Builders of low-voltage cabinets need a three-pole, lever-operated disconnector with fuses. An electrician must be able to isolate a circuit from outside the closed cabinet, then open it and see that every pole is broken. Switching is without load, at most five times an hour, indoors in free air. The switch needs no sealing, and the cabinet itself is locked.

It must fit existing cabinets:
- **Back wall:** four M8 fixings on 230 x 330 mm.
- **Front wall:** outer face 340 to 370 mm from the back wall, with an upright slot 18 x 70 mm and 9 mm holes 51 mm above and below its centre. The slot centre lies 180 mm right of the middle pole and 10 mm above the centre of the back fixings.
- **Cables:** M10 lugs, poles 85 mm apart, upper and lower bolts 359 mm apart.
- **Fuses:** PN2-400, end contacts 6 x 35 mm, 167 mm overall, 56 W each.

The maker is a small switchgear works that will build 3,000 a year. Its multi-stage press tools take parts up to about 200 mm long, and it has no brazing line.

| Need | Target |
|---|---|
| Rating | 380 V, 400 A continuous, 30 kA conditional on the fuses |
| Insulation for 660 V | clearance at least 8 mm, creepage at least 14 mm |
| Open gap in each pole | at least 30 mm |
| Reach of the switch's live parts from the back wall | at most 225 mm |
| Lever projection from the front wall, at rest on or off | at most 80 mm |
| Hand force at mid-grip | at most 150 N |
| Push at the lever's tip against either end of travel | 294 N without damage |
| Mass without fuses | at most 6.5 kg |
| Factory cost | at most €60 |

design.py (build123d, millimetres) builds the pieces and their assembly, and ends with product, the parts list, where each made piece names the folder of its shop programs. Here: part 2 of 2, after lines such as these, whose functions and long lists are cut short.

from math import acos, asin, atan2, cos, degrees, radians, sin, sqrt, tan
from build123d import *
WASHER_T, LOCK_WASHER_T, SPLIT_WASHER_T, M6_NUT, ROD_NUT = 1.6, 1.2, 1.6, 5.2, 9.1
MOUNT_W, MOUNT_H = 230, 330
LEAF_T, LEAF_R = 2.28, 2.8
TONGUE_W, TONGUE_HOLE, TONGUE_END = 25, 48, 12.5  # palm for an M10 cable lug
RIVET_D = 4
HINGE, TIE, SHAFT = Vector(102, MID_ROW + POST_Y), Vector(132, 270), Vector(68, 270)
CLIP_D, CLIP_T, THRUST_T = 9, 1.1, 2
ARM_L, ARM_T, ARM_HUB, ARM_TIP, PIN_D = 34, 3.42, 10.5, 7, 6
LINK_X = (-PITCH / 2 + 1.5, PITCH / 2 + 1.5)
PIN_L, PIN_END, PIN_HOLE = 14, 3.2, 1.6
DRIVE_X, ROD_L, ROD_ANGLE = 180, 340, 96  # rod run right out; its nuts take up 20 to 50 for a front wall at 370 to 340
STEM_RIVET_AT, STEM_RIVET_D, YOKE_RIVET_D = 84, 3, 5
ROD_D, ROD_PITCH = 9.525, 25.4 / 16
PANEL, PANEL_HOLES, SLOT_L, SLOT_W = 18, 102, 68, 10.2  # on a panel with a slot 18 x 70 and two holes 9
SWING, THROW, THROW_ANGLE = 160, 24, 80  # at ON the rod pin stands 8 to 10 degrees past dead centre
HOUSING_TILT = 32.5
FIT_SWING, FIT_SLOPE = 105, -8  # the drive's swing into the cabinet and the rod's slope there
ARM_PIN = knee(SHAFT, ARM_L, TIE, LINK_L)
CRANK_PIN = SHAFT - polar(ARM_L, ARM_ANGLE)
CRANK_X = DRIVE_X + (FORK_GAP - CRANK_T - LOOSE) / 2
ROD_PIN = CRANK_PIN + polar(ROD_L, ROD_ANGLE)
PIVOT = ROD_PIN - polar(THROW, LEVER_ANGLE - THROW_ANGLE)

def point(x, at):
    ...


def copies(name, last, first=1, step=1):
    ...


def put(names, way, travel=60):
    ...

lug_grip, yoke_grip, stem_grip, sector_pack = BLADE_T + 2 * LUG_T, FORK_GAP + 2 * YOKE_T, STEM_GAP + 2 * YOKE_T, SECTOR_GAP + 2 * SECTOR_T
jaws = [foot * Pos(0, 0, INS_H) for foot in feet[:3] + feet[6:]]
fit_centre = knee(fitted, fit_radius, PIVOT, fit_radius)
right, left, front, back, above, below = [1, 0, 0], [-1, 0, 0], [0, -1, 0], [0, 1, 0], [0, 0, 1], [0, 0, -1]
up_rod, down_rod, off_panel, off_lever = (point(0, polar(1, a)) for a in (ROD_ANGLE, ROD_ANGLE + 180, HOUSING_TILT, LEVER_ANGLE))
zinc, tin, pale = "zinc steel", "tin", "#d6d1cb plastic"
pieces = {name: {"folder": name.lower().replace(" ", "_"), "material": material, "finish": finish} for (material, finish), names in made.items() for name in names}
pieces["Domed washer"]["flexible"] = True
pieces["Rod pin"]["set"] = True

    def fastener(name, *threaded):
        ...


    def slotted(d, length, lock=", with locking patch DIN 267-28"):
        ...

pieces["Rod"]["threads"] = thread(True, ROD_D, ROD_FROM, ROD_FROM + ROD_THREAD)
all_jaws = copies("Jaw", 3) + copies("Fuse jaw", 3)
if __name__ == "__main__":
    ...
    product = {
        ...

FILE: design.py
        "pieces": {
            **pieces,
            "Ear screw": slotted(6, 20), "Bracket screw": slotted(6, 12), "Panel screw": slotted(8, 20, ""),
            "Ear washer": {"bought": "ISO7089 M6"}, "Hinge washer": {"bought": "ISO7089 M6"}, "Pin washer": {"bought": "ISO7089 M6"},
            "Base nut": fastener("square weld nut M6, DIN 928", False, 6, 0, 4.7), "Lever nut": {"bought": "ISO4032 M6"}, "Hinge nut": {"bought": "ISO4032 M6"},
            "Rod nut": fastener("heavy hexagon nut 3/8-16 UNC, zinc plated", False, ROD_D, 0, ROD_NUT),
            "Earth bolt": {"bought": "ISO4017 M8x16"}, "Earth washer": {"bought": "ISO7089 M8"},
            "Earth nut": fastener("square weld nut M8, DIN 928", False, 8, 0, 6.4),
            "Panel nut": fastener("serrated flange nut M8, class 8, zinc plated, DIN 6923", False, 8, 0, 8),  # its teeth lock it and earth the lever to the panel
            "Post screw": {"bought": "ISO7045 M5x16"}, "Lever bolt": {"bought": "ISO4017 M6x45"},
            "Hinge bolt": fastener("hexagon bolt ISO 4014 M6x30, class 8.8, zinc plated", True, 6, -12, -30),  # the blade turns on its plain shank
            "Lug rivet": {"bought": f"RIVET {RIVET_D}x{lug_grip:g}"},
            "Yoke rivet": {"bought": f"RIVET {YOKE_RIVET_D}x{yoke_grip:g}"}, "Stem rivet": {"bought": f"RIVET {STEM_RIVET_D}x{stem_grip:g}"},
            "Clip": {"bought": f"DIN6799 {CLIP_D}"},
            "Thrust washer": {"bought": "small plain washer ISO 7092, 13 x 20 x 2", "material": "mild steel", "finish": zinc},
            "Disc spring": {"bought": "disc spring DIN 2093 B, 20 x 10.2 x 0.8, 748 N", "material": "spring steel 51CrV4", "finish": "blackened steel", "flexible": True},
            "Hinge spring washer": {"bought": "helical spring washer for M6, 6.6 x 11.8 x 1.6, 3.2 high when free", "material": "spring steel", "finish": zinc},
            "Lever lock washer": {"bought": "spring lock washer M6, DIN 127 B, 6.1 x 11.8 x 1.6", "material": "spring steel", "finish": zinc},
            "Earth lock washer": {"bought": "spring lock washer M8, DIN 127 B, 8.1 x 14.8 x 2", "material": "spring steel", "finish": zinc},
            "Lock washer": {"bought": "conical spring washer M5, DIN 6796, 5.3 x 11 x 1.2", "material": "spring steel", "finish": zinc},
            "Clevis pin": {"bought": f"clevis pin ISO2341 B {PIN_D} x {PIN_L}", "material": "free-cutting steel", "finish": zinc},
            "Split pin": {"bought": "opened split pin ISO1234 1.6 x 12", "material": "mild steel", "finish": zinc},
            "Grip pin": {"bought": "centre-grooved pin ISO 8742 4 x 16", "material": "free-cutting steel", "finish": "blackened steel"},  # bites in the tang only
        },
        "bodies": {
            "frame": ["Base-1"],
            "blades": [*copies("Blade", 3), *copies("Lug", 6), *copies("Lug rivet", 6),
                       "Tie core-1", "Middle sleeve-1", *copies("End sleeve", 2), *copies("Collar", 4)],  # core and collars are captive, with end play
            "left link": ["Link-1"],
            "right link": ["Link-2"],
            "shaft": ["Shaft-1", "Crank-1", *copies("Arm", 2), "Clip-1", "Thrust washer-1", *copies("Clevis pin", 2), *copies("Pin washer", 4), *copies("Split pin", 2)],
            "rod": ["Yoke-1", "Yoke bush-1", "Yoke rivet-1", "Stem rivet-1", "Rod-1", *copies("Rod nut", 2)],  # its length is set once, and is no joint
            "pivot": ["Disc spring-2"],
            "housing": ["Housing-1", "Guard-1", *copies("Panel screw", 2), *copies("Panel nut", 2)],
            "lever": [*copies("Lever half", 2), "Fork plate-1", "Disc spring-1", *copies("Sector", 2), *copies("Sector hub", 2), *copies("Pivot stud", 2),
                      *copies("Spacer", 2), "Middle spacer-1", "Rod pin-1", "Lever bolt-1", "Lever lock washer-1", "Lever nut-1", "Grip-1", "Grip pin-1"],
        },
        "joins": [
            *[[name, "Base-1", "glue"] for name in copies("Label", 2)],
            *[[name, "Base-1", "weld"] for name in ("Earth nut-1", *copies("Base nut", 22))],  # projection welds
            *[[f"Sector hub-{n}", f"Sector-{n}", "weld"] for n in (1, 2)],  # resistance welds
            *[[name, "Shaft-1", "weld"] for name in ("Arm-1", "Arm-2", "Thrust washer-1", "Crank-1")],  # MIG fillets; the right bracket is shut in, and is plated with the shaft
            *[["Fork plate-1", name, "weld"] for name in copies("Lever half", 2)],  # MIG, along both edges
            ["Lever half-1", "Lever half-2", "weld"],  # spot welds; the lever is welded and plated before it is fitted
            *[["Rod pin-1", name, "stake"] for name in copies("Sector", 2)],
            *[[f"Pivot stud-{n}", f"Sector hub-{n}", "press"] for n in (1, 2)],
            *[[name, held, "snap"] for name, held in zip(copies("Ring spring", 15), 2 * all_jaws + copies("Middle post", 3))],
            *[[f"Lug rivet-{n}", held, "stake"] for n in range(1, 7) for held in (f"Lug-{n}", f"Blade-{(n + 1) // 2}")],
            ["Grip pin-1", "Lever half-1", "press"],
        ],
        "joints": [
            # "fit" and "upright" are no bearings: the fitter swings the drive down on its crank and rod pins, and the cabinet's front wall then holds it
            {"name": "fit", "type": "hinge", "on": "frame", "moves": "pivot", "at": point(DRIVE_X, fit_centre), "axis": right,
             "range": [-20, 153], "after": {"upright": 4, "lever": 0}, "holds_by": "hand"},
            {"name": "upright", "type": "hinge", "on": "pivot", "moves": "housing", "at": point(DRIVE_X, PIVOT), "axis": left,
             "range": [0, 134], "after": {"fit": FIT_SWING / 2, "lever": 0}, "holds_by": "hand"},
            {"name": "lever", "type": "hinge", "on": "housing", "moves": "lever", "at": point(DRIVE_X, PIVOT), "axis": left,
             "range": [0, SWING], "after": {"fit": FIT_SWING, "upright": FIT_SWING - HOUSING_TILT}, "holds_by": ["Disc spring-1", "Housing-1"]},
            {"name": "shaft", "type": "hinge", "on": "frame", "moves": "shaft", "at": point(0, SHAFT), "axis": right},
            {"name": "rod", "type": "hinge", "on": "shaft", "moves": "rod", "at": point(CRANK_X, CRANK_PIN), "axis": right},
            {"name": "blades", "type": "hinge", "on": "frame", "moves": "blades", "at": point(0, HINGE), "axis": right, "holds_by": ["Middle post-2", "Blade-2"]},
            *[{"name": name, "type": "hinge", "on": "blades", "moves": name, "at": point(x, TIE), "axis": right} for name, x in zip(("left link", "right link"), LINK_X)],
        ],
        "loops": [
            {"between": ["rod", "lever"], "at": point(DRIVE_X, ROD_PIN), "axis": right},
            *[{"between": [name, "shaft"], "at": point(x, ARM_PIN), "axis": right} for name, x in zip(("left link", "right link"), LINK_X)],
        ],
        "stops": [{"joint": "lever", "at": end, "between": ["Spacer-1", "Housing-1"]} for end in (0, SWING)],
        "order": [
            {"group": "posts", "steps": [
                {"put": copies("Insulator", 9)}, put(all_jaws + copies("Middle post", 3), front),
                put(copies("Jaw strap", 6) + copies("Post plate", 3), above, 70), put(copies("Lock washer", 18), back), put(copies("Post screw", 18), back),
                put(copies("Ring spring", 6), front), put(copies("Ring spring", 12, 7), front), put(copies("Ring spring", 15, 13), below, 25)]},
            {"group": "shaft", "steps": [
                {"put": ["Shaft-1"]}, put("Arm-1", left, 100), put("Arm-2", right, 160), put("Bracket-2", right, 90), put("Thrust washer-1", right, 90), put("Crank-1", right),
                put("Bracket-1", left), put("Clip-1", front, 25)]},
            {"group": "blades", "steps": [
                {"put": ["Tie core-1"]}, put("Middle sleeve-1", left, 140),
                *[put(name, left, 110) for name in ("Lug-3", "Collar-1", "Link-1", "Collar-2", "Lug-2", "End sleeve-1", "Lug-1")],
                *[put(name, right, 110) for name in ("Lug-4", "Collar-3", "Link-2", "Collar-4", "Lug-5", "End sleeve-2", "Lug-6")],
                put(copies("Blade", 3), back), put(copies("Lug rivet", 6), left, 15)]},
            {"group": "drive", "steps": [
                {"group": "lever", "steps": [{"put": ["Lever half-1"]}, put("Lever half-2", right), put("Fork plate-1", [-v for v in off_lever])]},
                {"group": "sectors", "steps": [
                    *[{"group": f"sector {n}", "steps": [{"put": [f"Sector-{n}"]}, put(f"Sector hub-{n}", way)]} for n, way in ((1, left), (2, right))],
                    {"put": ["Rod-1"]}, put("Rod pin-1", left), put("@sector 1", left), put("@sector 2", right)]},
                {"put": ["Housing-1"]}, put("@sectors", up_rod, 180), put(copies("Spacer", 2) + ["Middle spacer-1"], off_panel),  # on a slave pin, which the bolt pushes out
                put("Guard-1", off_panel), put(copies("Panel nut", 2), left), put(copies("Panel screw", 2), off_panel),
                put("@lever", off_panel, 80), put(copies("Disc spring", 2), off_panel), put("Pivot stud-1", left), put("Pivot stud-2", right),
                put("Lever bolt-1", right), put("Lever lock washer-1", left), put("Lever nut-1", left),
                put("Grip-1", off_lever, 80), put("Grip pin-1", left), put("Rod nut-1", down_rod)]},
            {"put": ["Base-1"]}, put(["Earth nut-1", *copies("Base nut", 22)], back), *[put(name, front) for name in ("Earth washer-1", "Earth lock washer-1", "Earth bolt-1")],
            put(copies("Pad", 3) + copies("Label", 2), front), put("@posts", front), put(copies("Ear washer", 18), front, 110),
            put(copies("Ear screw", 18), front, 120), put("@shaft", front, 120), put(copies("Bracket screw", 4), front, 30),
            put("@blades", front, 100), put(copies("Pin washer", 4, 3), above, 20), put(copies("Clevis pin", 2), right, 20),
            put(copies("Pin washer", 2), left, 15), {"put": copies("Split pin", 2), "in_place": "opened"},
            put([f"Domed washer-{n}" for n in (1, 5, 6)], left, 40), put(copies("Domed washer", 4, 2), right, 40),
            put(["Hinge spring washer-1", *copies("Hinge washer", 3, 2)], left, 40), put(["Hinge washer-1", *copies("Hinge spring washer", 3, 2)], right, 40),
            put("Hinge bolt-1", left, 40), put(copies("Hinge bolt", 3, 2), right, 40),
            *[put([f"Hinge nut-{n + k}" for n in numbers], way, 17) for k in (0, 3) for numbers, way in (((1,), right), ((2, 3), left))],
            put("Yoke bush-1", left, 15), put("Yoke-1", up_rod), put(["Yoke rivet-1", "Stem rivet-1"], right, 25), put("@drive", up_rod), put("Rod nut-2", down_rod, 15),
        ],
        "show": [
            {"move": {"fit": FIT_SWING, "upright": FIT_SWING - HOUSING_TILT, "lever": to}, "seconds": 1.5} for to in (0, SWING, 0, SWING)
        ],
        "stands": False,
        "mounted": ["Base-1", "Housing-1"],
        "part_of": "switch cabinet",
        "spec": {
            "volts": 380, "amps": 400, "hz": 50, "ka": 30, "watts_lost": 58, "cooling": "AN", "ip": "IP00", "grams": 6400,  # 30 kA with its fuses, which are fitted on site
            "mates": [*[[name, "lug M10", list((at * Pos(0, TONGUE_HOLE, LEAF_T)).position), front] for name, at in zip(all_jaws, jaws)],
                      *[[name, "PN2-400 blade clip"] for name in copies("Fuse jaw", 3) + copies("Middle post", 3)],
                      ["Base-1", f"holes {MOUNT_W}x{MOUNT_H}"], ["Housing-1", f"holes {PANEL_HOLES}"]],
            "work": [{"drive": "lever", "by": "arm", "out": "blades", "travel": 43, "newtons": 40000}],  # dry contacts ask 40 N m, greased ones 24
            "loads": [{"joint": "lever", "newtons": 294}],  # against either stop
        },
    }
